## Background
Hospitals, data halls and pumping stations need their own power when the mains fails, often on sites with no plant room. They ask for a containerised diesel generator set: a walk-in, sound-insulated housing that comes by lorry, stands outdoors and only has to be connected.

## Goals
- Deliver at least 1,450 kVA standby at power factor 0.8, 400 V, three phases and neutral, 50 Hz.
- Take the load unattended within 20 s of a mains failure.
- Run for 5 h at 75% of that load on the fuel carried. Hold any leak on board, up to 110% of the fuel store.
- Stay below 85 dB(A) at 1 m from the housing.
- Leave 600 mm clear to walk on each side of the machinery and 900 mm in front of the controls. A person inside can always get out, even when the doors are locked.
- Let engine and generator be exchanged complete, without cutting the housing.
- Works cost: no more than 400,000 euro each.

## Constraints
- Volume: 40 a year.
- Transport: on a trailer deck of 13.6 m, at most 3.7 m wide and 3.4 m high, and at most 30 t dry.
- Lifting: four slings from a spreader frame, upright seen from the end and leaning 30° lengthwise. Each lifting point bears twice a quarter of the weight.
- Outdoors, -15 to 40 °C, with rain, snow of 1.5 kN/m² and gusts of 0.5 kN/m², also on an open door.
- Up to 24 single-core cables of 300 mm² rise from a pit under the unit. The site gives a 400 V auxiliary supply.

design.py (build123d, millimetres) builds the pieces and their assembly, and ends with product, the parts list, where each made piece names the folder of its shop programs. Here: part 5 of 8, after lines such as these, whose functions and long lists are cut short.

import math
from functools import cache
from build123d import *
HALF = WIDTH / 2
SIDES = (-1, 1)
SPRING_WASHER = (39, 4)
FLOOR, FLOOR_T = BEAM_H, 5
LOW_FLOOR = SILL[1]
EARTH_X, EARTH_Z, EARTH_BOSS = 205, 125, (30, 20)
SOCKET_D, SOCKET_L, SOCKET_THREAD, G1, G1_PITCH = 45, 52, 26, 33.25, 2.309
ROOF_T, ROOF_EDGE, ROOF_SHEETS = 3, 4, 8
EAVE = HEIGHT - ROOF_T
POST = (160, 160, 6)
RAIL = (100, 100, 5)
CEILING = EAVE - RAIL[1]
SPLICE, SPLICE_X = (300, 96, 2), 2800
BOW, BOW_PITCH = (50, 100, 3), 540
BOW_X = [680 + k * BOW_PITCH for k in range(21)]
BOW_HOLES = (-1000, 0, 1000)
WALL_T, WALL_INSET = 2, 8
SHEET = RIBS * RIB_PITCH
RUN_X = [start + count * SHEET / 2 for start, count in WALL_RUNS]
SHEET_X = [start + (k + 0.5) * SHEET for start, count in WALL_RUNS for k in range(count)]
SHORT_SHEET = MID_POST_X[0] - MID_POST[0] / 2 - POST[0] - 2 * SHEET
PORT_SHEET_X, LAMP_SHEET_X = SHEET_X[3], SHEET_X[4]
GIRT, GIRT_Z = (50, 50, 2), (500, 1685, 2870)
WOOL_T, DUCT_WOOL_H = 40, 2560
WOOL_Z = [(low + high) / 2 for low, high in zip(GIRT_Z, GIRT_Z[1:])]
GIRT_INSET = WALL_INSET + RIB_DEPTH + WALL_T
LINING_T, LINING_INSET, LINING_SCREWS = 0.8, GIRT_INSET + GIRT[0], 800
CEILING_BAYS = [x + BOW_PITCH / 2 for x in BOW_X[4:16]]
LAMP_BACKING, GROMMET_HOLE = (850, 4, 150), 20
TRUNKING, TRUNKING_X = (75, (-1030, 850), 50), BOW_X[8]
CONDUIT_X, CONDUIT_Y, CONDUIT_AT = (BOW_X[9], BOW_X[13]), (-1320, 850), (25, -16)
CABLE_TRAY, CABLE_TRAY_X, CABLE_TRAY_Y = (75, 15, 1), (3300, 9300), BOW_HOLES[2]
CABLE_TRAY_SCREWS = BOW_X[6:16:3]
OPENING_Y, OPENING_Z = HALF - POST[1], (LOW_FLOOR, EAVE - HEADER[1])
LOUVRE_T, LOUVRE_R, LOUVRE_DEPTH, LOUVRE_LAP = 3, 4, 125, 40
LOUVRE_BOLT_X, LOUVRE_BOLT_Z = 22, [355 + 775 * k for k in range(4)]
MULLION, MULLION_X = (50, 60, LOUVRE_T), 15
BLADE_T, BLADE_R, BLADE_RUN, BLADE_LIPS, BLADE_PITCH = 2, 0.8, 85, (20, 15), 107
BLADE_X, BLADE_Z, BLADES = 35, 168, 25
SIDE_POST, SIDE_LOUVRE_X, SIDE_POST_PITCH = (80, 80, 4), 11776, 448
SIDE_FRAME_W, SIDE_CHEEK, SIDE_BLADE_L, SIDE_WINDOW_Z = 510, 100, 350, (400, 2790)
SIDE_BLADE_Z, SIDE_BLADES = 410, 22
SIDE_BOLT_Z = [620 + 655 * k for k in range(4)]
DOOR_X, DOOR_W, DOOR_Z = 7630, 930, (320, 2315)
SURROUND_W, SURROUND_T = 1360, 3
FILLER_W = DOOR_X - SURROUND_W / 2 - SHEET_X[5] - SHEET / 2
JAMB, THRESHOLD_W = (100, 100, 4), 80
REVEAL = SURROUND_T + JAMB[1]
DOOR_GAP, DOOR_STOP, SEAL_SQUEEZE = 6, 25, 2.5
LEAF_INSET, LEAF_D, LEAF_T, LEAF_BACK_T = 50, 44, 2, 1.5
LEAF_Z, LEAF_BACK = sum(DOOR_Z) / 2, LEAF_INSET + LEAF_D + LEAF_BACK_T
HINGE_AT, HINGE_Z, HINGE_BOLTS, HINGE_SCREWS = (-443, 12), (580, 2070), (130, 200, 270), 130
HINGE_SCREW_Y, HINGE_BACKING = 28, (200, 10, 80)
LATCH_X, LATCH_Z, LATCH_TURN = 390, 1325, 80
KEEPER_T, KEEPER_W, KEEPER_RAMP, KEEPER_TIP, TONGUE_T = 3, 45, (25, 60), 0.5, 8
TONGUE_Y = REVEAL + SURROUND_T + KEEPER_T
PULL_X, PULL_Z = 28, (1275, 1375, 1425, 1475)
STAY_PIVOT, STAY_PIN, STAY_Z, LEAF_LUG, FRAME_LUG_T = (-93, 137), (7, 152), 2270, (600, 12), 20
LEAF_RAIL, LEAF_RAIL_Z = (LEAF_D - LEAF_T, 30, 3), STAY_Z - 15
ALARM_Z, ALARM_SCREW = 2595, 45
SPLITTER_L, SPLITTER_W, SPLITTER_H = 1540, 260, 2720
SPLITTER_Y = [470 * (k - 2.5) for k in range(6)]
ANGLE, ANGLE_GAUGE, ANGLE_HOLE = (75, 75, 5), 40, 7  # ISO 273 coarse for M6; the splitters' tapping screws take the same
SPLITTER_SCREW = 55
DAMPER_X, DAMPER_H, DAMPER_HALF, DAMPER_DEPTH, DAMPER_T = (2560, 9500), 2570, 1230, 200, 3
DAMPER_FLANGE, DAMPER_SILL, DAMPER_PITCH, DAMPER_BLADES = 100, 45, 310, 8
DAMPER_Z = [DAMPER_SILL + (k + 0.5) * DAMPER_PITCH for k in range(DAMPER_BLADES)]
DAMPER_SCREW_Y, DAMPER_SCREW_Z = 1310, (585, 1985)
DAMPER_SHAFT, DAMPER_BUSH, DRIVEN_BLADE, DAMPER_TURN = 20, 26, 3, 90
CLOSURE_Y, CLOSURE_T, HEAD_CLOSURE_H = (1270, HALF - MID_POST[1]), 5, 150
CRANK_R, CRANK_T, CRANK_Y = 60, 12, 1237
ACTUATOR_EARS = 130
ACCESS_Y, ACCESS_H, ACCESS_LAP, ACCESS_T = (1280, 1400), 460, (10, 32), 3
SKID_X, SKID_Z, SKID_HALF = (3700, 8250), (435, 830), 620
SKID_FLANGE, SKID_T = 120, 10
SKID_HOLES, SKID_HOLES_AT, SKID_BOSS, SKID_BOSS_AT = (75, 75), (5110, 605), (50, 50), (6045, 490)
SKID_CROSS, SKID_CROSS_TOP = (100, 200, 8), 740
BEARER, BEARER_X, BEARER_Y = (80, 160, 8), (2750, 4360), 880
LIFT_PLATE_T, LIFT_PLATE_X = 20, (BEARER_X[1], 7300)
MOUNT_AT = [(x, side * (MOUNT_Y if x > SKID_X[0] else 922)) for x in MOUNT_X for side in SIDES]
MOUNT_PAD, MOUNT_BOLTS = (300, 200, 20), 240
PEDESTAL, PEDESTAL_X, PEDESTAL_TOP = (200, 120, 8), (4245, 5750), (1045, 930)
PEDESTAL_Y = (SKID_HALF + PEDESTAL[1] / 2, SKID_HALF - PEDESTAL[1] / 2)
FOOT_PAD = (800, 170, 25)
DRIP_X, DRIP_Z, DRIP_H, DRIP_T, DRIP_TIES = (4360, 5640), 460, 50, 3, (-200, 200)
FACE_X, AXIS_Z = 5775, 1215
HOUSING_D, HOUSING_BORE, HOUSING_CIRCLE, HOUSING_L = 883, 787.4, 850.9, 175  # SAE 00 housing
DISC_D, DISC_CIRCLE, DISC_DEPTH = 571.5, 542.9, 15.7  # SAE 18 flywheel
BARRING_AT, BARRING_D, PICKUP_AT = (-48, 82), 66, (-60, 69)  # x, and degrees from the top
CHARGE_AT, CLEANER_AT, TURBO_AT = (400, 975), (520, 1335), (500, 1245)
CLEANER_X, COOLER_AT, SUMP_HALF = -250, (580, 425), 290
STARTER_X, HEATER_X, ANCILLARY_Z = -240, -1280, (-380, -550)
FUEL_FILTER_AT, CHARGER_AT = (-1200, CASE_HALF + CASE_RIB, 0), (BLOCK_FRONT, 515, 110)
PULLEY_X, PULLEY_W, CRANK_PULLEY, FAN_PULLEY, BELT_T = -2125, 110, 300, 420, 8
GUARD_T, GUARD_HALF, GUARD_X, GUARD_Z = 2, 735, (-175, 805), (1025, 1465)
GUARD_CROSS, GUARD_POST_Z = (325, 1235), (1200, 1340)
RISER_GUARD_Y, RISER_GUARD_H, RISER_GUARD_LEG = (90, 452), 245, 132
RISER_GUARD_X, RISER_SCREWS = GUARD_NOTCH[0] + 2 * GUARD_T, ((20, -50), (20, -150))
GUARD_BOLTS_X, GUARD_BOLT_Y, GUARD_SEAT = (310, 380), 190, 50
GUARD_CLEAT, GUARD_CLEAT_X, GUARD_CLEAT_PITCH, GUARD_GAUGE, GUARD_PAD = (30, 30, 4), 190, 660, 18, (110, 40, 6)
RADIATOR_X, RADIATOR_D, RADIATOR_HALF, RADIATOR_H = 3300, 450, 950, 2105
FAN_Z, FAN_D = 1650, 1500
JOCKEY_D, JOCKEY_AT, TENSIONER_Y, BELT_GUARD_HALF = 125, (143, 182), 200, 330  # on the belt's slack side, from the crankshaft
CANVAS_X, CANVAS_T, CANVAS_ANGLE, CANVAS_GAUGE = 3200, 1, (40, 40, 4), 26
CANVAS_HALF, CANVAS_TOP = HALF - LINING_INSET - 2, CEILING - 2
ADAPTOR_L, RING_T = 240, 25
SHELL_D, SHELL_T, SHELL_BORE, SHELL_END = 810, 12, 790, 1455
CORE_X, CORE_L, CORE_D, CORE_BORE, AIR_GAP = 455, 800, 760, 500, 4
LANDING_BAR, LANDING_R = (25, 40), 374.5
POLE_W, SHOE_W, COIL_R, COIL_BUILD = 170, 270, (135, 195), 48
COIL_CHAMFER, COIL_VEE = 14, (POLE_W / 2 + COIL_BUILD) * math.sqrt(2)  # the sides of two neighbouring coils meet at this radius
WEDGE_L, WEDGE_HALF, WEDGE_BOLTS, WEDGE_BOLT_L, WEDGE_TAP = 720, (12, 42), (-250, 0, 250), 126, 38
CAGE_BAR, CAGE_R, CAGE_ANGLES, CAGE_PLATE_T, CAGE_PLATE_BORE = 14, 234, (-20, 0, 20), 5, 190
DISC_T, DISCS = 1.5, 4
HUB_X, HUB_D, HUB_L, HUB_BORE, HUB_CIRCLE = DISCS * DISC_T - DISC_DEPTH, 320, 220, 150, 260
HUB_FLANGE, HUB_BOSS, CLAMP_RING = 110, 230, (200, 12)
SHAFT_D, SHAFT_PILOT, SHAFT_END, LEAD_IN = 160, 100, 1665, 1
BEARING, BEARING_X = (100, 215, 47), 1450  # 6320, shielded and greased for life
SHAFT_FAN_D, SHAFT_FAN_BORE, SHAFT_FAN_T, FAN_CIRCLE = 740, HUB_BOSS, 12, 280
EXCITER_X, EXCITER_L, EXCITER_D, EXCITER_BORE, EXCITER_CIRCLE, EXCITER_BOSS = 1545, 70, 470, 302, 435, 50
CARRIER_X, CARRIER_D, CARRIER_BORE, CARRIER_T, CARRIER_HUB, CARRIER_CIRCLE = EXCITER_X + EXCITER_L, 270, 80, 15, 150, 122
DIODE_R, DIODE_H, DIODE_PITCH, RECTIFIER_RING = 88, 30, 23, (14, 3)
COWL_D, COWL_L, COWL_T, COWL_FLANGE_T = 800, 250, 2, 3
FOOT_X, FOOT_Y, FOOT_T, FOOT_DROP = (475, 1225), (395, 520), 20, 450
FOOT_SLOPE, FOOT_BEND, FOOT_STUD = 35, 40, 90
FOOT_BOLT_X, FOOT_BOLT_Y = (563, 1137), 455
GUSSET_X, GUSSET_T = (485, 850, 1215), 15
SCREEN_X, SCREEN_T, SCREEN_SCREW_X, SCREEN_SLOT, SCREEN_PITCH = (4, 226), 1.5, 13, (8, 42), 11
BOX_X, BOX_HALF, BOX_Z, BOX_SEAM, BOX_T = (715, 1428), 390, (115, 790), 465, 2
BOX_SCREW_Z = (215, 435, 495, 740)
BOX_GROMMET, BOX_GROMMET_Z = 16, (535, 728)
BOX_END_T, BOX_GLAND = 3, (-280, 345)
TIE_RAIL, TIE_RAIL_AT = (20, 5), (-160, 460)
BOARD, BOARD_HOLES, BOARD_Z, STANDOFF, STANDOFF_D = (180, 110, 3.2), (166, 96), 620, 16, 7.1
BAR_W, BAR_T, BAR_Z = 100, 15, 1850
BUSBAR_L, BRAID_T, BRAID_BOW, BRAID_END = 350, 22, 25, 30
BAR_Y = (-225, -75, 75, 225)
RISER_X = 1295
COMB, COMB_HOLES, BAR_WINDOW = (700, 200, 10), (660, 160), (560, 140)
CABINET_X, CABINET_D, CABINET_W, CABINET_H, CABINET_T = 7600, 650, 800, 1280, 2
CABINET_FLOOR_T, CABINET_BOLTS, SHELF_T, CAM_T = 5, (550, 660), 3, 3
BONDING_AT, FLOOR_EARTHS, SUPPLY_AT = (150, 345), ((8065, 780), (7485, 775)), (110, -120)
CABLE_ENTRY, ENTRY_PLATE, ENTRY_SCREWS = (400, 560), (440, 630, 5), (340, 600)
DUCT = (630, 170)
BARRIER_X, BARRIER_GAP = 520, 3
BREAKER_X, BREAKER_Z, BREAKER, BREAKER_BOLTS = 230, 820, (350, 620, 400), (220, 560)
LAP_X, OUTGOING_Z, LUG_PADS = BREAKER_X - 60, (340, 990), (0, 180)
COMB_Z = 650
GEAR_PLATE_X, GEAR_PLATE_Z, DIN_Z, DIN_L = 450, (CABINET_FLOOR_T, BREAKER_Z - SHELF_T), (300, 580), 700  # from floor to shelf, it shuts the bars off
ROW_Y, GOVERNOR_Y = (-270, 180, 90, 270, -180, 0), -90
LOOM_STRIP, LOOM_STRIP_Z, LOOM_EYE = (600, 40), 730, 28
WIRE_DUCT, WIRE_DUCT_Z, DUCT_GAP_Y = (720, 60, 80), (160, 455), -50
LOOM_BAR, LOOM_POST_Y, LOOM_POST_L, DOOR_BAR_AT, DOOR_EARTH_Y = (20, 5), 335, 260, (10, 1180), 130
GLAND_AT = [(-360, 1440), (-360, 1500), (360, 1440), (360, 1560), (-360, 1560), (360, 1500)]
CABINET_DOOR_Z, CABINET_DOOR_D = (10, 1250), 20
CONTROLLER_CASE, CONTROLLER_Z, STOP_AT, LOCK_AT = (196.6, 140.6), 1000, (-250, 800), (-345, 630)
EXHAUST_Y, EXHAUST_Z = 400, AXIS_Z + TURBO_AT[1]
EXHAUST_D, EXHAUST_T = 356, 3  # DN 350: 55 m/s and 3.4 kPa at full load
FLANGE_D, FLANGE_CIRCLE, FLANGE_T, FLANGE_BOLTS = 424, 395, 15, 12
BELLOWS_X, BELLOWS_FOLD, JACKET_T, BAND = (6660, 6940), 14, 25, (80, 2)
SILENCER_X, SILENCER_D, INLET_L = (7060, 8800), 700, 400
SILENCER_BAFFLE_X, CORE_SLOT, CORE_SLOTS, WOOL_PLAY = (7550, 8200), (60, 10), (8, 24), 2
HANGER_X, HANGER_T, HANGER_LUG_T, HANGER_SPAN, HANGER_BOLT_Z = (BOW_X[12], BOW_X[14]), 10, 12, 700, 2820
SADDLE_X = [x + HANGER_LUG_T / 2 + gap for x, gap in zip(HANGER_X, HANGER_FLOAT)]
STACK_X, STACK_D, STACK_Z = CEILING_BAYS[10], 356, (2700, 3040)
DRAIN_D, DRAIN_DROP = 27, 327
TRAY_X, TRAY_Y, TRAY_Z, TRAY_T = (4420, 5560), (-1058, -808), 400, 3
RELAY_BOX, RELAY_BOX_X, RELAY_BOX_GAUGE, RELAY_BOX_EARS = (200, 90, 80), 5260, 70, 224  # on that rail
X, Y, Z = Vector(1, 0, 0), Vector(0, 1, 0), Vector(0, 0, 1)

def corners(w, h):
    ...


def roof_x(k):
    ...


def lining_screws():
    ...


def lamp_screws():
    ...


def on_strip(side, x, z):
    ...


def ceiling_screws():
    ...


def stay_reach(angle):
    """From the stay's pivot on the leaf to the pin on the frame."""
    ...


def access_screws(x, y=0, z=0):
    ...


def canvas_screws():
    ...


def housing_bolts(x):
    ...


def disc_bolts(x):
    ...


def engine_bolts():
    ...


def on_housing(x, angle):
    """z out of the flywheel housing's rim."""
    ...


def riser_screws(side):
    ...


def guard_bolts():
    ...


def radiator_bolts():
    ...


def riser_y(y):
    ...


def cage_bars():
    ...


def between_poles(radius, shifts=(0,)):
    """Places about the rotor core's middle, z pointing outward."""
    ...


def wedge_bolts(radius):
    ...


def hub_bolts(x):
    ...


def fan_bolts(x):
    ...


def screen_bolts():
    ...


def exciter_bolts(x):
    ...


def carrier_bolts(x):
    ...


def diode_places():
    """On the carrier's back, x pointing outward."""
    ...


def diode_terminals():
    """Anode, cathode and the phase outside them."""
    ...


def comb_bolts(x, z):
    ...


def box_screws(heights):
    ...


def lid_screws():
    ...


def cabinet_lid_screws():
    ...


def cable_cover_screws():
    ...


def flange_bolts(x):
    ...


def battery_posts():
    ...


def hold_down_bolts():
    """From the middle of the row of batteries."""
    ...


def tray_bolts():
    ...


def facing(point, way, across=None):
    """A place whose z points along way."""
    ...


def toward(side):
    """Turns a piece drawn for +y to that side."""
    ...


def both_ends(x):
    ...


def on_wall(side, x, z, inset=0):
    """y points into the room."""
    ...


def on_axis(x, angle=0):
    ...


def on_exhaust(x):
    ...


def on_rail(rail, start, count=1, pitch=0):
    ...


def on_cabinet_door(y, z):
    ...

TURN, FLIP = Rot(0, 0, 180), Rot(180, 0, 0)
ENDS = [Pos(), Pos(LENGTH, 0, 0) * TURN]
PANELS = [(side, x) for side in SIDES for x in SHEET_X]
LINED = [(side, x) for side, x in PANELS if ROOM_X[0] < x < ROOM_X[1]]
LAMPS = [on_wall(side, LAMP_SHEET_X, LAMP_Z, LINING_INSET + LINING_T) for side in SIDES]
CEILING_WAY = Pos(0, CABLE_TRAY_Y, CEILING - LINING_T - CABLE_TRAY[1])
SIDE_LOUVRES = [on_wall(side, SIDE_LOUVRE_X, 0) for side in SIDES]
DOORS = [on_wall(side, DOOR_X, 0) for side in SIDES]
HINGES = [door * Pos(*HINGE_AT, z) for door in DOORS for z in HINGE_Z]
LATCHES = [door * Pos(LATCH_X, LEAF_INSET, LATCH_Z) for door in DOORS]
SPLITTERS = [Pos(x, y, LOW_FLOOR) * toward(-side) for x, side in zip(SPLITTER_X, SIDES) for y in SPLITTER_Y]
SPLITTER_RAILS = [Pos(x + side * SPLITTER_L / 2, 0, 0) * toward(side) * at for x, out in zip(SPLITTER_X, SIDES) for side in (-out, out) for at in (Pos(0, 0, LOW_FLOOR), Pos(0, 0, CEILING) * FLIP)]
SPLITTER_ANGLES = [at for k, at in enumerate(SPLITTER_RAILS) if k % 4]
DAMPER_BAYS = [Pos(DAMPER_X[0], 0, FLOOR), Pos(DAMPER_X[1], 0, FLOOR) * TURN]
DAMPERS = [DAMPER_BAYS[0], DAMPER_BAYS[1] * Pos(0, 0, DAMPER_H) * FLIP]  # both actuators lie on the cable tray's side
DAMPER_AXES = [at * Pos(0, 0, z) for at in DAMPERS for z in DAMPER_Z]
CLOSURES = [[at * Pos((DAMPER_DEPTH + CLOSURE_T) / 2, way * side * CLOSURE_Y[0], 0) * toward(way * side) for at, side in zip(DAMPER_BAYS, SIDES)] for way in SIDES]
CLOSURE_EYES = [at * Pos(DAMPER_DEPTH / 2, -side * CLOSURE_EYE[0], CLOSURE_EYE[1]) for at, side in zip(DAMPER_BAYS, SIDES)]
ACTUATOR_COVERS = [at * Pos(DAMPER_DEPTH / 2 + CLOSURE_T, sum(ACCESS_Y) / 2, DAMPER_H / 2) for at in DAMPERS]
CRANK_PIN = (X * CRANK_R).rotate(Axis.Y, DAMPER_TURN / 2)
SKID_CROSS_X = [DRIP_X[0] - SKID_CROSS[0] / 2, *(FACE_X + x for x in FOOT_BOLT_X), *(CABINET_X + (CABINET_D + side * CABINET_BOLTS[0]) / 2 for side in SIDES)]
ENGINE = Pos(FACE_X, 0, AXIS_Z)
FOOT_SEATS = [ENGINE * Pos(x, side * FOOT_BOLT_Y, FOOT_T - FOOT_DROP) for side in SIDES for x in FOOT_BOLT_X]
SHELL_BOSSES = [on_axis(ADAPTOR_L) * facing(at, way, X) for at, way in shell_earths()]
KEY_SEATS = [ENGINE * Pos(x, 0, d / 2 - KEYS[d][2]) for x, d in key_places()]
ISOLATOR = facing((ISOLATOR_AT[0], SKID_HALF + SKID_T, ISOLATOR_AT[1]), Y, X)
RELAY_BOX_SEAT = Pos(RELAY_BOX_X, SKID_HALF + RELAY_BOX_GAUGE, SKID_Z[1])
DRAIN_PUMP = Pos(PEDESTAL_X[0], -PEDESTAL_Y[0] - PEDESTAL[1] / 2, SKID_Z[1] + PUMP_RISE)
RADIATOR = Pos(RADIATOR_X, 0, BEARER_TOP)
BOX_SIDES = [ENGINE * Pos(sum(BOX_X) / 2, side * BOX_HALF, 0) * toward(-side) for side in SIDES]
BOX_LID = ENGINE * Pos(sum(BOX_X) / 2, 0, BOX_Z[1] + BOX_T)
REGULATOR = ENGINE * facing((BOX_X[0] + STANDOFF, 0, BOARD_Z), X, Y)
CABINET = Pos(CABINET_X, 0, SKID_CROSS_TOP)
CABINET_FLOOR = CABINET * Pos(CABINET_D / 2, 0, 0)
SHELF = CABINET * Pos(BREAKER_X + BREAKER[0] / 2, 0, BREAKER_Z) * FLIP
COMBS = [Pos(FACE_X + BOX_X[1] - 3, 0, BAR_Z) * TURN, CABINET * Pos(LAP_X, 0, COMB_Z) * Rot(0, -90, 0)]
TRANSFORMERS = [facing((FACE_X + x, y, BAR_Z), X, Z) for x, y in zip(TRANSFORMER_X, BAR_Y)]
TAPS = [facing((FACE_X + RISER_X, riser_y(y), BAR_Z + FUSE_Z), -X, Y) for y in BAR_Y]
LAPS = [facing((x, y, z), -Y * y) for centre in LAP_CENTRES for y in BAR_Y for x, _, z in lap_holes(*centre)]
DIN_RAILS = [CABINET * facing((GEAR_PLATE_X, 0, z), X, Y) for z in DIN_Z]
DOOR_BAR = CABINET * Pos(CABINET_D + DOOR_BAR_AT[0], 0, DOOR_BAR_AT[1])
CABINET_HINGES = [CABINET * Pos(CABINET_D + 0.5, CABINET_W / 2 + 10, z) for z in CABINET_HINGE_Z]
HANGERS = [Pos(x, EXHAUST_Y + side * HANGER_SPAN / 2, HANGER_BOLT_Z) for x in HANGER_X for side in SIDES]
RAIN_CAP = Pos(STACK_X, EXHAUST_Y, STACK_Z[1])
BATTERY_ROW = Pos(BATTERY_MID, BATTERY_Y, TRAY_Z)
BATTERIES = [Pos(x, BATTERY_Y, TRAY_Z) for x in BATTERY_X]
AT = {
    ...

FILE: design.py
    "Long top rail": [Pos(POST[0], side * (HALF - RAIL[0] / 2), EAVE - RAIL[1] / 2) for side in SIDES],
    "Short top rail": [Pos(DOOR_X + SURROUND_W / 2, side * (HALF - RAIL[0] / 2), EAVE - RAIL[1] / 2) for side in SIDES],
    "Rail cover": [on_wall(side, x, EAVE - RAIL[1] / 2) for side in SIDES for x in both_ends(SPLICE_X)],
    "Corner cover": [on_wall(side, POST[0] / 2, EAVE - RAIL[1] / 2) for side in SIDES],
    "Roof bow": [Pos(x, 0, EAVE - BOW[1] / 2) for x in BOW_X],
    "Wall sheet": [on_wall(side, x, FLOOR, WALL_INSET) for side, x in PANELS if (side, x) != (-1, PORT_SHEET_X)],
    "Port wall sheet": [on_wall(-1, PORT_SHEET_X, FLOOR, WALL_INSET)],
    "Short wall sheet": [on_wall(side, SHEET_X[1] + (SHEET + SHORT_SHEET) / 2, FLOOR, WALL_INSET) for side in SIDES],
    "Filler strip": [on_wall(side, DOOR_X - (SURROUND_W + FILLER_W) / 2, FLOOR, WALL_INSET) for side in SIDES],
    "Roof sheet": [Pos(roof_x(k), 0, EAVE) for k in range(ROOF_SHEETS) if k != 5],
    "Stack roof sheet": [Pos(roof_x(5), 0, EAVE)],
    "Roof sleeve": [Pos(STACK_X, EXHAUST_Y, CEILING)],
    "Long girt": [on_wall(side, RUN_X[1], z, GIRT_INSET + GIRT[0] / 2) for side in SIDES for z in GIRT_Z],
    "Short girt": [on_wall(side, RUN_X[2], z, GIRT_INSET + GIRT[0] / 2) for side in SIDES for z in GIRT_Z],
    "Long wall wool": [on_wall(side, RUN_X[1], z, GIRT_INSET) for side in SIDES for z in WOOL_Z],
    "Short wall wool": [on_wall(side, RUN_X[2], z, GIRT_INSET) for side in SIDES for z in WOOL_Z],
    "Duct wool": [on_wall(side, x, FLOOR + DUCT_WOOL_H / 2, GIRT_INSET) for x in RUN_X[::3] for side in SIDES],
    "Wall lining": [on_wall(side, x, FLOOR, LINING_INSET) for side, x in LINED if (side, x) != (-1, PORT_SHEET_X) and x != LAMP_SHEET_X],
    "Port lining": [on_wall(-1, PORT_SHEET_X, FLOOR, LINING_INSET)],
    "Lamp lining": [on_wall(side, LAMP_SHEET_X, FLOOR, LINING_INSET) for side in SIDES],
    "Lamp backing": [at * Pos(0, -LINING_T, 0) for at in LAMPS],
    "Cover strip": [on_wall(-1, LAMP_SHEET_X, GIRT_Z[1], LINING_INSET + LINING_T)],
    "Lining screw": [on_wall(side, x, FLOOR, LINING_INSET + on_strip(side, x, p[2])) * facing(p, Y) for side, x in LINED for p in lining_screws()],
    "Roof wool": [Pos(x, 0, CEILING) for x in CEILING_BAYS if x != STACK_X],
    "Stack roof wool": [Pos(STACK_X, 0, CEILING)],
    "Ceiling panel": [Pos(x, 0, CEILING) for x in CEILING_BAYS if x != STACK_X],
    "Stack ceiling panel": [Pos(STACK_X, 0, CEILING)],
    "Ceiling screw": [Pos(x, 0, CEILING) * facing(p, -Z) for x in CEILING_BAYS for p in ceiling_screws()],
    "Lamp": LAMPS,
    "Lamp screw": [at * facing(Vector(p) + Y * 2, Y) for at in LAMPS for p in lamp_screws()],
    "Trunking": [Pos(TRUNKING_X, 0, CEILING - LINING_T)],
    "Conduit": [Pos(x, 0, CEILING - LINING_T) for x in CONDUIT_X],
    "Cable tray": [CEILING_WAY * Pos(CABLE_TRAY_X[0], 0, 0)],
    "Cable tray screw": [CEILING_WAY * Pos(x, 0, 0) * FLIP for x in CABLE_TRAY_SCREWS],
    "Trunking screw": [facing((x, y, CEILING - LINING_T - t), -Z) for x, t in zip((TRUNKING_X, *CONDUIT_X), (1.5, 8, 8)) for y in BOW_HOLES[:2]],
    "Alarm": [door * Pos(0, 0, ALARM_Z) for door in DOORS],
    "Alarm screw": [door * facing((side * ALARM_SCREW, -8, ALARM_Z), -Y) for door in DOORS for side in SIDES],
    "Left louvre jamb": [end * Pos(0, OPENING_Y, LOW_FLOOR) for end in ENDS],
    "Right louvre jamb": [end * Pos(0, -OPENING_Y, LOW_FLOOR) for end in ENDS],
    "Louvre rail": [end * at for end in ENDS for at in (Pos(0, 0, OPENING_Z[0]) * FLIP, Pos(0, 0, OPENING_Z[1]))],
    "Mullion": [end * Pos(MULLION_X, 0, LOW_FLOOR + LOUVRE_T) for end in ENDS],
    "End blade": [end * Pos(BLADE_X, 0, BLADE_Z + k * BLADE_PITCH) for end in ENDS for k in range(BLADES)],
    "End bird screen": [end * Pos(LOUVRE_DEPTH, 0, LOW_FLOOR) for end in ENDS],
    "Louvre bolt": [end * facing((LOUVRE_BOLT_X, side * (OPENING_Y - LOUVRE_T), z), -Y * side) for end in ENDS for side in SIDES for z in LOUVRE_BOLT_Z] + [at * facing((k * SIDE_POST_PITCH / 2, 0, z), -Y) for at in SIDE_LOUVRES for k in SIDES for z in SIDE_BOLT_Z],
    "Side louvre frame": [at * Pos(0, 0, FLOOR) for at in SIDE_LOUVRES],
    "Side blade": [at * Pos(0, 4, SIDE_BLADE_Z + k * BLADE_PITCH) * Rot(0, 0, 90) for at in SIDE_LOUVRES for k in range(SIDE_BLADES)],
    "Side bird screen": [at * Pos(0, SIDE_CHEEK, SIDE_WINDOW_Z[0] + LOUVRE_T) * Rot(0, 0, 90) for at in SIDE_LOUVRES],
    "Door surround": [door * Pos(0, 0, FLOOR) for door in DOORS],
    "Hinge jamb": [door * Pos(-(DOOR_W + JAMB[0]) / 2, REVEAL - JAMB[1] / 2, FLOOR) for door in DOORS],
    "Lock jamb": [door * Pos((DOOR_W + JAMB[0]) / 2, REVEAL - JAMB[1] / 2, FLOOR) for door in DOORS],
    "Door head": [door * Pos(0, REVEAL - JAMB[1] / 2, DOOR_Z[1] + JAMB[0] / 2) for door in DOORS],
    "Threshold": [door * Pos(0, 10, FLOOR) for door in DOORS],
    "Door bay lining": [door * Pos(0, REVEAL, FLOOR) for door in DOORS],
    "Alarm grommet": [door * facing((0, REVEAL, ALARM_Z), -Y) for door in DOORS],
    "Door seal": [door * Pos(0, LEAF_BACK - SEAL_SQUEEZE, LEAF_Z) for door in DOORS],
    "Keeper": [door * Pos(DOOR_W / 2 - DOOR_STOP, REVEAL + SURROUND_T, LATCH_Z) for door in DOORS],
    "Door leaf": [door * Pos(0, LEAF_INSET, LEAF_Z) for door in DOORS],
    "Hinge backing": [door * Pos(HINGE_AT[0] + HINGE_BOLTS[1], LEAF_INSET + LEAF_T, z) for door in DOORS for z in HINGE_Z],
    "Leaf rail": [door * Pos(0, LEAF_INSET + LEAF_T + LEAF_RAIL[0] / 2, LEAF_RAIL_Z) for door in DOORS],
    "Door wool": [door * Pos(0, LEAF_INSET + LEAF_T, LEAF_Z) for door in DOORS],
    "Door back": [door * Pos(0, LEAF_INSET + LEAF_D, LEAF_Z) for door in DOORS],
    "Hinge base": HINGES,
    "Hinge strap": HINGES,
    "Strap bolt": [at * facing((x, LEAF_INSET - HINGE_AT[1] - 8, 0), -Y) for at in HINGES for x in HINGE_BOLTS],
    "Jamb bolt": [door * facing((5 - DOOR_W / 2, HINGE_SCREW_Y, z + side * HINGE_SCREWS / 2), X) for door in DOORS for z in HINGE_Z for side in SIDES],
    "Latch case": LATCHES,
    "Latch lever": LATCHES,
    "Latch bolt": [door * facing((LATCH_X, LEAF_BACK, LATCH_Z + side * 32), Y) for door in DOORS for side in SIDES],
    "Latch tongue": [door * Pos(LATCH_X, TONGUE_Y, LATCH_Z) for door in DOORS],
    "Tongue nut": [door * facing((LATCH_X, TONGUE_Y + TONGUE_T, LATCH_Z), Y) for door in DOORS],
    "Pull handle": [door * Pos(PULL_X, LEAF_BACK, LEAF_Z) for door in DOORS],
    "Pull screw": [door * facing((PULL_X, LEAF_INSET, z), -Y) for door in DOORS for z in PULL_Z],
    "Door stay": [door * Pos(*STAY_PIVOT, STAY_Z + 1) * Rot(0, 0, stay_reach(0).get_angle(X)) for door in DOORS],
    "Leaf stay lug": [door * Pos(*STAY_PIVOT, STAY_Z) for door in DOORS],
    "Frame stay lug": [door * Pos(*STAY_PIN, STAY_Z + 10) for door in DOORS],
    "Stay pivot": [door * Pos(*STAY_PIVOT, STAY_Z) for door in DOORS],
    "Stay pin": [door * Pos(*STAY_PIN, STAY_Z + 10) * FLIP for door in DOORS],
    "Splitter face": [at * Pos(0, 0, SPLITTER_H / 2) * toward(-side) for at in SPLITTERS for side in SIDES],
    "Splitter wool": [at * Pos(0, 0, SPLITTER_H / 2) for at in SPLITTERS],
    "Splitter angle": SPLITTER_ANGLES,
    "Splitter stop": SPLITTER_RAILS[::4],
    "Angle screw": [at * Pos(ANGLE_GAUGE, y, ANGLE[2]) for at in SPLITTER_ANGLES for y in BOW_HOLES],
    "Splitter screw": [at * facing((ANGLE[2], y, SPLITTER_SCREW), X) for k, at in enumerate(SPLITTER_ANGLES) if k % 3 for y in SPLITTER_Y],
    "Damper closure": CLOSURES[1],
    "Actuator closure": CLOSURES[0],
    "Actuator cover": ACTUATOR_COVERS,
    "Actuator cover screw": [at * facing(p, X) for at in ACTUATOR_COVERS for p in access_screws(ACCESS_T)],
    "Closure grommet": [at * facing((0, 0, 0), -X) for at in CLOSURE_EYES],
    "Head closure": [at * Pos((DAMPER_DEPTH + CLOSURE_T) / 2, 0, EAVE - FLOOR) for at in DAMPER_BAYS],
    "Damper stile": [at * Pos(0, side * DAMPER_HALF, DAMPER_H / 2) * Rot(90 - 90 * side, 0, 0) for at in DAMPERS for side in SIDES],
    "Damper rail": [at * end for at in DAMPERS for end in (Pos(0, 0, DAMPER_SILL) * FLIP, Pos(0, 0, DAMPER_H - DAMPER_SILL))],
    "Damper blade": DAMPER_AXES,
    "Damper shaft": DAMPER_AXES,
    "Damper bush": [at * facing((0, side * (DAMPER_HALF + DAMPER_T), 0), Y * side) for at in DAMPER_AXES for side in SIDES],
    "Damper crank": [at * facing((0, -CRANK_Y, 0), -Y, CRANK_PIN) for at in DAMPER_AXES],
    "Crank pin": [at * facing(CRANK_PIN - Y * (CRANK_Y + CRANK_T), -Y) for at in DAMPER_AXES],
    "Damper link": [at * Pos(CRANK_PIN - Y * (CRANK_Y + CRANK_T + 1)) for at in DAMPERS],
    "Actuator case": [at * Pos(0, DAMPER_HALF + DAMPER_T, DAMPER_Z[DRIVEN_BLADE]) for at in DAMPERS],
    "Actuator clamp": [at * Pos(0, DAMPER_HALF + DAMPER_T + 6, DAMPER_Z[DRIVEN_BLADE]) for at in DAMPERS],
    "Actuator screw": [at * facing((side * ACTUATOR_EARS / 2, DAMPER_HALF + DAMPER_T + 8, DAMPER_H / 2), Y) for at in DAMPERS for side in SIDES],
    "Damper screw": [at * facing((DAMPER_DEPTH / 2 - DAMPER_T, side * DAMPER_SCREW_Y, z), -X) for at in DAMPERS for side in SIDES for z in DAMPER_SCREW_Z],
    "Canvas stile": [Pos(CANVAS_X - CANVAS_T, side * CANVAS_HALF, (FLOOR + CANVAS_TOP) / 2) * TURN * Rot(90 - 90 * side, 0, 0) for side in SIDES],
    "Canvas rail": [Pos(CANVAS_X - CANVAS_T, 0, FLOOR) * TURN, Pos(CANVAS_X - CANVAS_T, 0, CANVAS_TOP) * TURN * FLIP],
    "Radiator canvas": [Pos(CANVAS_X - CANVAS_T, 0, FLOOR)],
    "Canvas screw": [facing((CANVAS_X, y, z), X) for y, z in canvas_screws()],
    "Left skid rail": [Pos(SKID_X[0], SKID_HALF, SKID_Z[0])],
    "Right skid rail": [Pos(SKID_X[0], -SKID_HALF, SKID_Z[0])],
    "Skid boss": [facing((SKID_BOSS_AT[0], -SKID_HALF - SKID_T, SKID_BOSS_AT[1]), -Y)],
    "Left radiator bearer": [Pos(BEARER_X[0], BEARER_Y, SKID_Z[0])],
    "Right radiator bearer": [Pos(BEARER_X[0], -BEARER_Y, SKID_Z[0])],
    "Bearer tie": [Pos(BEARER_X[0], 0, SKID_Z[0]), Pos(CANVAS_X, 0, SKID_Z[0]), Pos(SKID_X[0], 0, SKID_Z[0]) * TURN],
    "Skid cross member": [Pos(x, 0, SKID_CROSS_TOP - SKID_CROSS[1] / 2) for x in SKID_CROSS_X],
    "Skid bulkhead": [Pos(DRIP_X[0], 0, 0)],
    "Skid lifting plate": [Pos(x + LIFT_PLATE_T / 2, side * SKID_HALF, SKID_Z[0]) * toward(side) for side in SIDES for x in LIFT_PLATE_X],
    "Pump pedestal": [Pos(PEDESTAL_X[0], -PEDESTAL_Y[0], SKID_Z[1])],
    "Front pedestal": [Pos(PEDESTAL_X[0], PEDESTAL_Y[0], SKID_Z[1])],
    "Rear pedestal": [Pos(PEDESTAL_X[1], side * PEDESTAL_Y[1], SKID_Z[0] + 30) for side in SIDES],
    "Pedestal cap": [Pos(x, side * y, z) for x, y, z in zip(PEDESTAL_X, PEDESTAL_Y, PEDESTAL_TOP) for side in SIDES],
    "Foot pad": [Pos(FACE_X + sum(FOOT_X) / 2, side * FOOT_BOLT_Y, SKID_CROSS_TOP) for side in SIDES],
    "Drip tray": [Pos(sum(DRIP_X) / 2, 0, DRIP_Z)],
    "Spring mount": [Pos(*at, FLOOR + MOUNT_PAD[2]) for at in MOUNT_AT],
    "Mount bolt": [Pos(x + side * MOUNT_BOLTS / 2, y, FLOOR + MOUNT_PAD[2] + 12) for x, y in MOUNT_AT for side in SIDES],
    "Mount nut": [Pos(x, y, SKID_Z[0] + (SKID_T if x > SKID_X[0] else BEARER[2])) for x, y in MOUNT_AT],
    "Crankcase": [ENGINE],
    "Barring cap": [ENGINE * on_housing(*BARRING_AT)],
    "Crankshaft": [ENGINE],
    "Sump": [ENGINE],
    "Cylinder bank": [ENGINE],
    "Oil coolers": [ENGINE],
    "Spin-on filters": [ENGINE],
    "Fuel filter": [ENGINE * Pos(FUEL_FILTER_AT)],
    "Water pump": [ENGINE],
    "Charge pipes": [ENGINE],
    "Air cleaner": [ENGINE * Pos(CLEANER_X, side * CLEANER_AT[0], CLEANER_AT[1]) * Rot(-side * (Vector(CLEANER_AT) - Vector(TURBO_AT)).get_angle(Y), 0, 0) for side in SIDES],
    "Exhaust manifold": [ENGINE],
    "Turbo bracket": [ENGINE],
    "Turbo oil pipes": [ENGINE],
    "Breather hose": [ENGINE],
    "Starter": [ENGINE * Pos(STARTER_X, SUMP_HALF, z) for z in ANCILLARY_Z],
    "Charging alternator": [ENGINE * Pos(CHARGER_AT)],
    "Jacket heater": [ENGINE * Pos(HEATER_X, SUMP_HALF, z) for z in ANCILLARY_Z],
    "Engine bolt": [ENGINE * Pos(p) for p in engine_bolts()],
    "Drain pump": [DRAIN_PUMP],
    "Pump bolt": [DRAIN_PUMP * facing((side * 52, -10, 0), -Y) for side in SIDES],
    "Left turbo guard": [ENGINE],
    "Right turbo guard": [ENGINE],
    "Guard top": [ENGINE * Pos(0, 0, GUARD_Z[1])],
    "Guard side": [ENGINE * Pos(0, side * (GUARD_HALF + GUARD_T / 2), 0) for side in SIDES],
    "Guard cleat": [ENGINE * Pos(GUARD_CLEAT_X, side * GUARD_HALF, GUARD_Z[top] + (-1) ** top * GUARD_T) * toward(-side) * Rot(0, 180 * top, 0) for side in SIDES for top in (0, 1)],
    "Guard post": [ENGINE * Pos(GUARD_CROSS[0], side * GUARD_HALF, sum(GUARD_Z) / 2) * toward(-side) * Rot(0, -90, 0) * Pos(0, 0, -GUARD_GAUGE) for side in SIDES],
    "Guard pad": [ENGINE * Pos(sum(GUARD_BOLTS_X) / 2, side * GUARD_BOLT_Y, GUARD_Z[0] + GUARD_T) for side in SIDES],
    "Riser guard": [ENGINE * Pos(RISER_GUARD_X, side * RISER_GUARD_Y[1], GUARD_Z[0] - RISER_GUARD_H / 2) * Rot(90 - 90 * side, 0, 0) for side in SIDES],
    "Riser guard screw": [ENGINE * facing(p, -Z) * Pos(0, 0, GUARD_T) for side in SIDES for p in riser_screws(side)],
    "Guard side bolt": [ENGINE * facing((x, side * (GUARD_HALF + GUARD_T), z), Y * side) for side in SIDES for x, _, z in guard_bolts()],
    "Guard foot bolt": [ENGINE * facing((x, side * GUARD_BOLT_Y, GUARD_Z[0] - GUARD_SEAT), -Z) for side in SIDES for x in GUARD_BOLTS_X],
    "Radiator": [RADIATOR],
    "Fan guard": [Pos(RADIATOR_X, 0, FAN_Z)],
    "Fan": [Pos(RADIATOR_X, 0, FAN_Z)],
    "Belt tensioner": [Pos(RADIATOR_X, 0, FAN_Z)],
    "Jockey pulley": [ENGINE * Pos(PULLEY_X, *JOCKEY_AT)],
    "Radiator pipes": [ENGINE],
    "Fan belt": [ENGINE * Pos(PULLEY_X + 5, 0, 0)],
    "Radiator bolt": [RADIATOR * Pos(p) for p in radiator_bolts()],
    "Radiator nut": [RADIATOR * facing((x, y, -BEARER[2]), -Z) for x, y, _ in radiator_bolts()],
    "Stator shell": [on_axis(ADAPTOR_L)],
    "Front ring": [on_axis(ADAPTOR_L)],
    "Rear ring": [on_axis(SHELL_END - RING_T)],
    "Alternator foot": [on_axis(sum(FOOT_X) / 2) * toward(side) for side in SIDES],
    "Foot gusset": [on_axis(x) * toward(side) for side in SIDES for x in GUSSET_X],
    "Foot stud": [at * Pos(0, 0, FOOT_STUD - FOOT_T - FOOT_PAD[2] + 1) for at in FOOT_SEATS],
    "Foot washer": FOOT_SEATS,
    "Foot nut": [at * Pos(0, 0, 4) for at in FOOT_SEATS],
    "Shell boss": SHELL_BOSSES,
    "Star point bolt": [SHELL_BOSSES[0] * Pos(0, 0, EARTH_BOSS[1])],
    "Frame earth bolt": [SHELL_BOSSES[1] * Pos(0, 0, EARTH_BOSS[1])],
    "Landing bar": [on_axis(CORE_X, 60 * k) * Pos(0, LANDING_R, 0) for k in range(6)],
    "Stator core": [on_axis(CORE_X)],
    "Stator winding": [on_axis(CORE_X)],
    "Rotor shaft": [ENGINE],
    "Shaft key": KEY_SEATS[:1],
    "Core key": KEY_SEATS[1:],
    "Rotor core": [on_axis(CORE_X)],
    "Cage plate": [on_axis(x) for x in (CORE_X - CAGE_PLATE_T, CORE_X + CORE_L)],
    "Cage bar": [on_axis(CORE_X - CAGE_PLATE_T) * Pos(0, *p) for p in cage_bars()],
    "Coil support": [on_axis(CORE_X + CORE_L / 2, 90 * k) * Pos(0, 0, COIL_R[1]) for k in range(4)],
    "Field coil": [on_axis(CORE_X + CORE_L / 2, 90 * k) * Pos(0, 0, COIL_R[0]) for k in range(4)],
    "Coil wedge": [on_axis(CORE_X) * at for at in between_poles(COIL_VEE)],
    "Wedge bolt": [on_axis(CORE_X) * at for at in wedge_bolts(COIL_VEE + WEDGE_HALF[1])],
    "Coupling hub": [on_axis(HUB_X)],
    "Coupling disc": [on_axis(k * DISC_T - DISC_DEPTH) for k in range(DISCS)],
    "Disc clamp ring": [on_axis(-DISC_DEPTH - CLAMP_RING[1])],
    "Hub bolt": [ENGINE * facing(p, -X) for p in hub_bolts(-DISC_DEPTH - CLAMP_RING[1])],
    "Disc bolt": [ENGINE * facing(p, X) for p in disc_bolts(HUB_X)],
    "Shaft fan": [on_axis(HUB_X + HUB_FLANGE)],
    "Shaft fan bolt": [ENGINE * facing(p, X) for p in fan_bolts(HUB_X + HUB_FLANGE + SHAFT_FAN_T)],
    "Adaptor": [ENGINE],
    "Housing bolt": [ENGINE * facing(p, X) for p in housing_bolts(RING_T)],
    "Adaptor bolt": [ENGINE * facing(p, X) for p in housing_bolts(ADAPTOR_L + RING_T)],
    "Fan screen": [on_axis(SCREEN_X[0], angle) for angle in (0, 180)],
    "Screen bolt": [ENGINE * Pos(x, y, SCREEN_T) for x, y, _ in screen_bolts()],
    "Screen screw": [on_axis(SCREEN_SCREW_X, angle) * Pos(0, 0, HOUSING_D / 2 + SCREEN_T) for angle in (0, 180)],
    "Screen nut": [ENGINE * facing((x, y, -SCREEN_T), -Z) for x, y, _ in screen_bolts()],
    "End shield": [on_axis(SHELL_END)],
    "Shield bolt": [ENGINE * facing(p, X) for p in housing_bolts(SHELL_END + RING_T + COWL_FLANGE_T)[::2]],
    "Bearing inner ring": [ENGINE * facing((BEARING_X, 0, 0), X)],
    "Bearing outer ring": [ENGINE * facing((BEARING_X, 0, 0), X)],
    "Exciter core": [on_axis(EXCITER_X)],
    "Exciter coil": [on_axis(EXCITER_X + EXCITER_L / 2, 45 * (k + 1)) * Pos(0, 0, EXCITER_BORE / 2 + 5) for k in range(8)],
    "Exciter bolt": [ENGINE * facing(p, X) for p in exciter_bolts(EXCITER_X + EXCITER_L)],
    "Armature core": [on_axis(EXCITER_X)],
    "Armature winding": [on_axis(EXCITER_X)],
    "Diode carrier": [on_axis(CARRIER_X)],
    "Carrier bolt": [ENGINE * facing(p, -X) for p in carrier_bolts(EXCITER_X)],
    "Diode module": [on_axis(CARRIER_X) * at for at in diode_places()],
    "Diode screw": [on_axis(CARRIER_X) * at * Pos(side * 40, 0, 6) for at in diode_places() for side in SIDES],
    "Minus ring": [on_axis(SHAFT_END + DIODE_H)],
    "Plus ring": [on_axis(SHAFT_END + DIODE_H)],
    "Rectifier screw": [on_axis(CARRIER_X) * at * Pos(x, y, z + RECTIFIER_RING[1] * (x <= 0)) for at in diode_places() for x, y, z in diode_terminals()],
    "Surge suppressor": [on_axis(SHAFT_END + DIODE_H + RECTIFIER_RING[1], -60) * facing((0, 0, DIODE_R - DIODE_PITCH / 2), X, Z)],
    "Cowl flange": [on_axis(SHELL_END + RING_T)],
    "Cowl band": [on_axis(SHELL_END + RING_T)],
    "Cowl grille": [on_axis(SHELL_END + RING_T + COWL_L)],
    "Terminal box front": [on_axis(BOX_X[0])],
    "Terminal box rear": [on_axis(BOX_X[1]) * TURN],
    "Tie rail": [ENGINE * Pos(BOX_X[0] + BOX_END_T, *TIE_RAIL_AT)],
    "Terminal box panel": BOX_SIDES[:1],
    "Plain box panel": BOX_SIDES[1:],
    "Box grommet": [BOX_SIDES[0] * facing((0, -BOX_T, z), -Y) for z in BOX_GROMMET_Z],
    "Louvred panel": BOX_SIDES,
    "Terminal box lid": [BOX_LID * FLIP],

    "Box screw": [at * facing((x, -BOX_T, z), -Y) for at in BOX_SIDES for x, _, z in box_screws(BOX_SCREW_Z)] + [BOX_LID * Pos(p) for p in lid_screws()],
    "Regulator board": [REGULATOR],
    "Board standoff": [REGULATOR * Pos(*p, -STANDOFF) for p in corners(*BOARD_HOLES)],
    "Board screw": [REGULATOR * Pos(*p, BOARD[2]) for p in corners(*BOARD_HOLES)],
    "Inner riser": [Pos(FACE_X + RISER_X + BAR_W / 2, riser_y(y), BAR_Z) for y in BAR_Y[1:3]],
    "Outer riser": [Pos(FACE_X + RISER_X + BAR_W / 2, riser_y(y), BAR_Z) for y in BAR_Y[::3]],
    "Busbar": [Pos(FACE_X + RISER_X, y, BAR_Z) for y in BAR_Y],
    "Flexible link": [Pos(FACE_X + RISER_X + BUSBAR_L, y, BAR_Z) for y in BAR_Y],
    "Sensing fuse": TAPS[:3],
    "Neutral tap": TAPS[3:],
    "Outgoing bar": [CABINET * Pos(LAP_X, y, OUTGOING_Z[0]) for y in BAR_Y],
    "Lap bolt": [at * Pos(0, 0, BAR_T / 2) for at in LAPS],
    "Lap nut": [at * Pos(0, 0, -1.5 * BAR_T) * FLIP for at in LAPS[:2 * len(BAR_Y)]],
    "Bar comb": COMBS,
    "Comb screw": [at * facing(p, X) for at in COMBS for p in comb_bolts(COMB[2], 0)],
    "Current transformer": TRANSFORMERS,
    "Transformer screw": [at * facing((BAR_W / 2 + 20, 0, 15), X) for at in TRANSFORMERS],
    "Bus duct half": [Pos((FACE_X + BOX_X[1] + CABINET_X) / 2, 0, BAR_Z + side * DUCT[1] / 2) * Rot(90 + 90 * side, 0, 0) for side in SIDES],
    "Cabinet shell": [CABINET],
    "Cabinet floor": [CABINET_FLOOR],
    "Cabinet bolt": [CABINET_FLOOR * Pos(*p, CABINET_FLOOR_T) for p in corners(*CABINET_BOLTS)],
    "Entry plate": [CABINET_FLOOR],
    "Entry plate bolt": [CABINET_FLOOR * Pos(*p, -ENTRY_PLATE[2]) * FLIP for p in corners(*ENTRY_SCREWS)],
    "Cabinet lid": [CABINET * Pos(CABINET_D / 2, 0, CABINET_H + 2 * CABINET_T) * FLIP],
    "Cabinet lid screw": [CABINET * facing(p, Y * p[1]) * Pos(0, 0, CABINET_T) for p in cabinet_lid_screws()],
    "Cable cover": [CABINET * Pos(0, -CABINET_W / 2, 0)],
    "Cable cover screw": [CABINET * facing(p, -Y) * Pos(0, 0, CABINET_T) for p in cable_cover_screws()],
    "Breaker shelf": [SHELF],
    "Breaker barrier": [CABINET * Pos(BARRIER_X, 0, BREAKER_Z)],
    "Air breaker": [CABINET * Pos(BREAKER_X, 0, BREAKER_Z)],
    "Breaker bolt": [SHELF * Pos(*p, SHELF_T) for p in corners(*BREAKER_BOLTS)],
    "Comb cleat": [CABINET * Pos(LAP_X, side * (CABINET_W / 2 - CABINET_T), COMB_Z) * toward(-side) for side in SIDES],
    "Gear plate": [CABINET * facing((GEAR_PLATE_X, 0, sum(GEAR_PLATE_Z) / 2), -X, -Y)],
    "Loom grommet": [CABINET * facing((GEAR_PLATE_X, 0, LOOM_STRIP_Z), X, Y)],
    "DIN rail": DIN_RAILS,
    "Rail screw": [at * Pos(side * (DIN_L / 2 - 15), 0, 1) for at in DIN_RAILS for side in SIDES],
    "Battery charger": on_rail(0, -120),
    "Supply isolator": on_rail(0, 160),
    "Heater breaker": on_rail(0, 240),
    "Auxiliary breaker": on_rail(0, -20, 3, 20),
    "Heater contactor": on_rail(0, 300),
    "Stop relay": on_rail(0, -300),
    "Interface relay": on_rail(0, -260, 2, 20),
    "Speed governor": on_rail(1, GOVERNOR_Y),
    "Terminal row": [at for y in ROW_Y for at in on_rail(1, y)],
    "Earth terminals": on_rail(0, 80),
    "Wire duct": [CABINET * facing((GEAR_PLATE_X, 0, z), X, Y) for z in WIRE_DUCT_Z],
    "Loom post": [CABINET * Pos(BREAKER_X + BREAKER[0], LOOM_POST_Y, BREAKER_Z - 10)],
    "Bonding bolt": [CABINET_FLOOR * Pos(*BONDING_AT, CABINET_FLOOR_T)],
    "Bonding nut": [CABINET_FLOOR * Pos(*BONDING_AT, 0) * FLIP],
    "Conduit gland": [facing((CABINET_X, y, z), -X, Y) for y, z in GLAND_AT] + [ENGINE * facing((BOX_X[0], *BOX_GLAND), -X, Y)],
    "Cabinet door": [CABINET * Pos(CABINET_D + CABINET_DOOR_D, 0, sum(CABINET_DOOR_Z) / 2)],
    "Door loom bar": [DOOR_BAR],
    "Door earth bolt": [DOOR_BAR * facing((-LOOM_BAR[1], DOOR_EARTH_Y, 0), -X, Y)],
    "Cabinet hinge pin": CABINET_HINGES,
    "Cabinet hinge barrel": CABINET_HINGES,
    "Controller": [on_cabinet_door(0, CONTROLLER_Z)],
    "Stop button body": [on_cabinet_door(*STOP_AT)],
    "Stop button head": [on_cabinet_door(*STOP_AT)],
    "Cabinet lock body": [on_cabinet_door(*LOCK_AT)],
    "Cabinet lock knob": [on_cabinet_door(*LOCK_AT)],
    "Cabinet lock cam": [on_cabinet_door(*LOCK_AT) * Pos(0, 0, -CABINET_DOOR_D - CABINET_T)],
    "Cam bolt": [on_cabinet_door(*LOCK_AT) * Pos(0, 0, -CABINET_DOOR_D - CABINET_T - CAM_T) * FLIP],
    "Exhaust bellows": [on_exhaust(BELLOWS_X[0])],
    "Bellows bolt": [on_exhaust(BELLOWS_X[0]) * facing(p, X) for p in flange_bolts(FLANGE_T)],
    "Bellows jacket": [on_exhaust(BELLOWS_X[0])],
    "Exhaust clamp": [on_exhaust(BELLOWS_X[1])],
    "Silencer inlet": [on_exhaust(BELLOWS_X[1])],
    "Silencer core": [on_exhaust(SILENCER_BAFFLE_X[0] - 30)],
    "Silencer baffle": [on_exhaust(x) for x in (SILENCER_X[0] + 5, *SILENCER_BAFFLE_X)],
    "Silencer end": [on_exhaust(SILENCER_X[1] - 5 - EXHAUST_T)],
    "Condensate drain": [on_exhaust(SILENCER_X[1] - 5 - EXHAUST_T) * Pos(0, 0, -DRAIN_DROP)],
    "Silencer wool": [on_exhaust(SILENCER_BAFFLE_X[0] + EXHAUST_T)],
    "Silencer shell": [on_exhaust(SILENCER_X[0])],
    "Silencer lagging": [on_exhaust(SILENCER_X[0])],
    "Rear lagging": [on_exhaust(SILENCER_X[1])],
    "Exhaust stack": [Pos(STACK_X, EXHAUST_Y, STACK_Z[0])],
    "Silencer hanger": [on_exhaust(SADDLE_X[1])],
    "Sliding hanger": [on_exhaust(SADDLE_X[0])],
    "Hanger lug": HANGERS,
    "Hanger bolt": [at * facing((HANGER_LUG_T / 2 + HANGER_T, 0, 0), X) for at in HANGERS[2:]],
    "Hanger pin": [at * facing((HANGER_LUG_T / 2, 0, 0), X) for at in HANGERS[:2]],
    "Rain cap collar": [RAIN_CAP],
    "Rain cap flap": [RAIN_CAP],
    "Battery case": BATTERIES,
    "Battery top": BATTERIES,
    "Plus clamp": [at * Pos(battery_posts()[0]) * toward(side) for at, side in zip(BATTERIES, (1, -1, -1, -1))],
    "Minus clamp": [at * Pos(battery_posts()[1]) * toward(side) for at, side in zip(BATTERIES, (-1, 1, -1, -1))],
    "Battery tray": [Pos(TRAY_X[0], sum(TRAY_Y) / 2, TRAY_Z - TRAY_T)],
    "Battery stop": [BATTERY_ROW],
    "Tray leg": [Pos(x - side * 50, sum(TRAY_Y) / 2, FLOOR) * toward(side) for x, side in zip(TRAY_X, SIDES)],
    "Tray bolt": [Pos(x, y, FLOOR + TRAY_T) for x, y in tray_bolts()],
    "Battery hold-down": [BATTERY_ROW],
    "Hold-down bolt": [BATTERY_ROW * Pos(x, y, TRAY_T) for x, y, _ in hold_down_bolts()],
    "Isolator body": [ISOLATOR],
    "Isolator handle": [ISOLATOR],
    "Starter relay box": [RELAY_BOX_SEAT],
    "Relay box screw": [RELAY_BOX_SEAT * Pos(side * RELAY_BOX_EARS / 2, 0, 4) for side in SIDES],
}


# ---------------------------------------------------------------- materials and bought units

S235, S355, DC01, DX51D, STAINLESS = "mild steel S235", "structural steel S355", "steel DC01", "galvanised steel DX51D", "stainless steel 304"
AL5052, AL6063 = "aluminium 5052-H32", "aluminium 6063-T6"
WHITE, CREAM, GREY, BLACK, BLUE, ZINC = "#deddd5 paint", "#e6dfca paint", "#6d7174 paint", "black paint", "#0c6fd0 paint", "zinc steel"
PITCH = {4: 0.7, 5: 0.8, 6: 1, 8: 1.25, 10: 1.5, 12: 1.75, 16: 2, 20: 2.5, 24: 3}


def made(material, finish):
    return {"material": material, "finish": finish}


def bought(name, material, finish, grams, threads=()):
    return {"bought": name, "material": material, "finish": finish, "grams": grams, **({"threads": threads} if threads else {})}


def wool(size, grams):
    return bought(f"mineral wool {size}", "mineral wool", "#202020" if "faced" in size else "#b9a56a", grams)


def grommet(panel, grams, hole=GROMMET_HOLE):
    return bought(f"rubber grommet for a {hole} mm hole, {hole} x {hole - 5}, {panel} mm panel", "rubber", "black rubber", grams)


def tapped(d, points, run, male=False):
    return [{"male": male, "d": d, "pitch": PITCH[d], "from": list(Vector(p)), "to": list(Vector(p) + run)} for p in points]


def washered_bolt(length, grams):
    return bought(f"hexagon screw M16 x {length + SPRING_WASHER[1]}, 8.8, with captive conical spring washer", "steel", ZINC, grams, tapped(16, [(0, 0, 0)], -Z * length, True))


DIESEL = "12-cylinder diesel engine 45.8 L, 1460 kW at 1500 rpm, SAE 00 and 18, with 24 V starters and 400 V jacket heaters with thermostat and thermal cut-out"
COOLING_PACK = "radiator and charge cooler for 1460 kW, with belt-driven fan, sprung belt tensioner, guards, pipes and a capped drain valve that its hose opens"
ACTUATOR = "spring-return damper actuator 24 V 40 W (holding 10 W), 40 Nm, 90 degrees in 10 s, with shaft clamp and end switches"
DOOR_HINGE = "offset strap hinge 300, 80 kg a pair"
DOOR_LATCH = "escape lever handle with return spring, for doors of 45; its lock uncouples the outside grip and leaves the spindle free"
CABINET_HINGE = "weld-on flag hinge 16 x 100"
CABINET_LOCK = "quarter-turn lock with wing knob and clamp nut, 22 mm"
STOP_BUTTON = "latching stop button with clamp ring, 22 mm, 2 NC"
FUEL_COCK = "quarter-turn fuel shut-off valve DN 12 with friction seats, latching lever, weld end and hose union"
RAIN_FLAP = "exhaust rain cap DN 350 with weather skirt"
STARTER_BATTERY = "spiral-cell starter battery 12 V 50 Ah 815 A"
ROTOR_BEARING = "deep groove ball bearing 6320-2Z/C3, 100 x 215 x 47, shielded and greased for life"
BATTERY_SWITCH = "battery isolator 2-pole 24 V 500 A, 2000 A cranking, padlockable, with clamp nut"
RAIL_CASE = "PA6-GF30 V0"
LAMINATED, WOUND, COPPER = made("electrical steel M400-50A", "steel"), made("copper winding", "copper"), made("copper ETP", "copper")
SHOULDER_SCREW = bought("shoulder screw 10 x 10, M8, ISO 7379, 12.9", "alloy steel 12.9", "blackened steel", 20, tapped(8, [(0, 0, 0)], -Z * 13, True))
PLUG_THREAD = {"male": True, "d": G1, "pitch": G1_PITCH, "from": [0, 0, 0], "to": [0, 0, -16]}

PIECES = {
    "Support block": bought("cribbing block 250 x 250 x 250", "HDPE", "#1c2026 plastic", 14800),
    "Long base beam": made(S235, WHITE),
    "Short base beam": made(S235, WHITE),
    "Beam end plate": made(S235, WHITE),
    "Lug stiffener": made(S235, WHITE),
    "Lug plate": made(S355, WHITE),
    "Lifting lug": made(S355, WHITE),
    "Earth boss": made(S235, WHITE),
    "Earth bolt": {"bought": "ISO4017 M12x16"},
    "End sill": made(S235, WHITE),
    "Corner packer": made(S235, WHITE),
    "Cross member": made(S235, WHITE),
    "End bearer": made(S235, WHITE),
    "Outlet floor": made(S235, GREY),
    "Inlet floor": made(S235, GREY),
    "Floor plate": made(S235, GREY),
    "Port floor plate": made(S235, GREY),
    "Trunk floor plate": made(S235, GREY),
    "Tank floor plate": made(S235, GREY),
    "Mount pad": made(S235, GREY),
    "Long mount pad": made(S235, GREY),
    "Tank bearer": made(S235, GREY),
    "Leak basin": made(S235, GREY),
    "Tank foot": made(S235, GREY),
    "Tank trough": made(S235, GREY),
    "Tank front": made(S235, GREY),
    "Tank end": made(S235, GREY),
    "Tank baffle": made(S235, GREY),
    "Tank lid": made(S235, GREY),
    "Tank hatch": bought("weld-in inspection hatch DN 300 with bolted lid and NBR gasket", S235, GREY, 11000),
    "Cable trunk": made(S235, GREY),
    "Trunk flange": made(S235, GREY),
    "Gland plate": made(AL5052, "aluminium"),
    "Gland plate bolt": {"bought": "ISO4017 M8x12"},
    "Supply gland": bought("cable gland M25 with long thread and clamp nut", "PA6", "light grey plastic", 22),
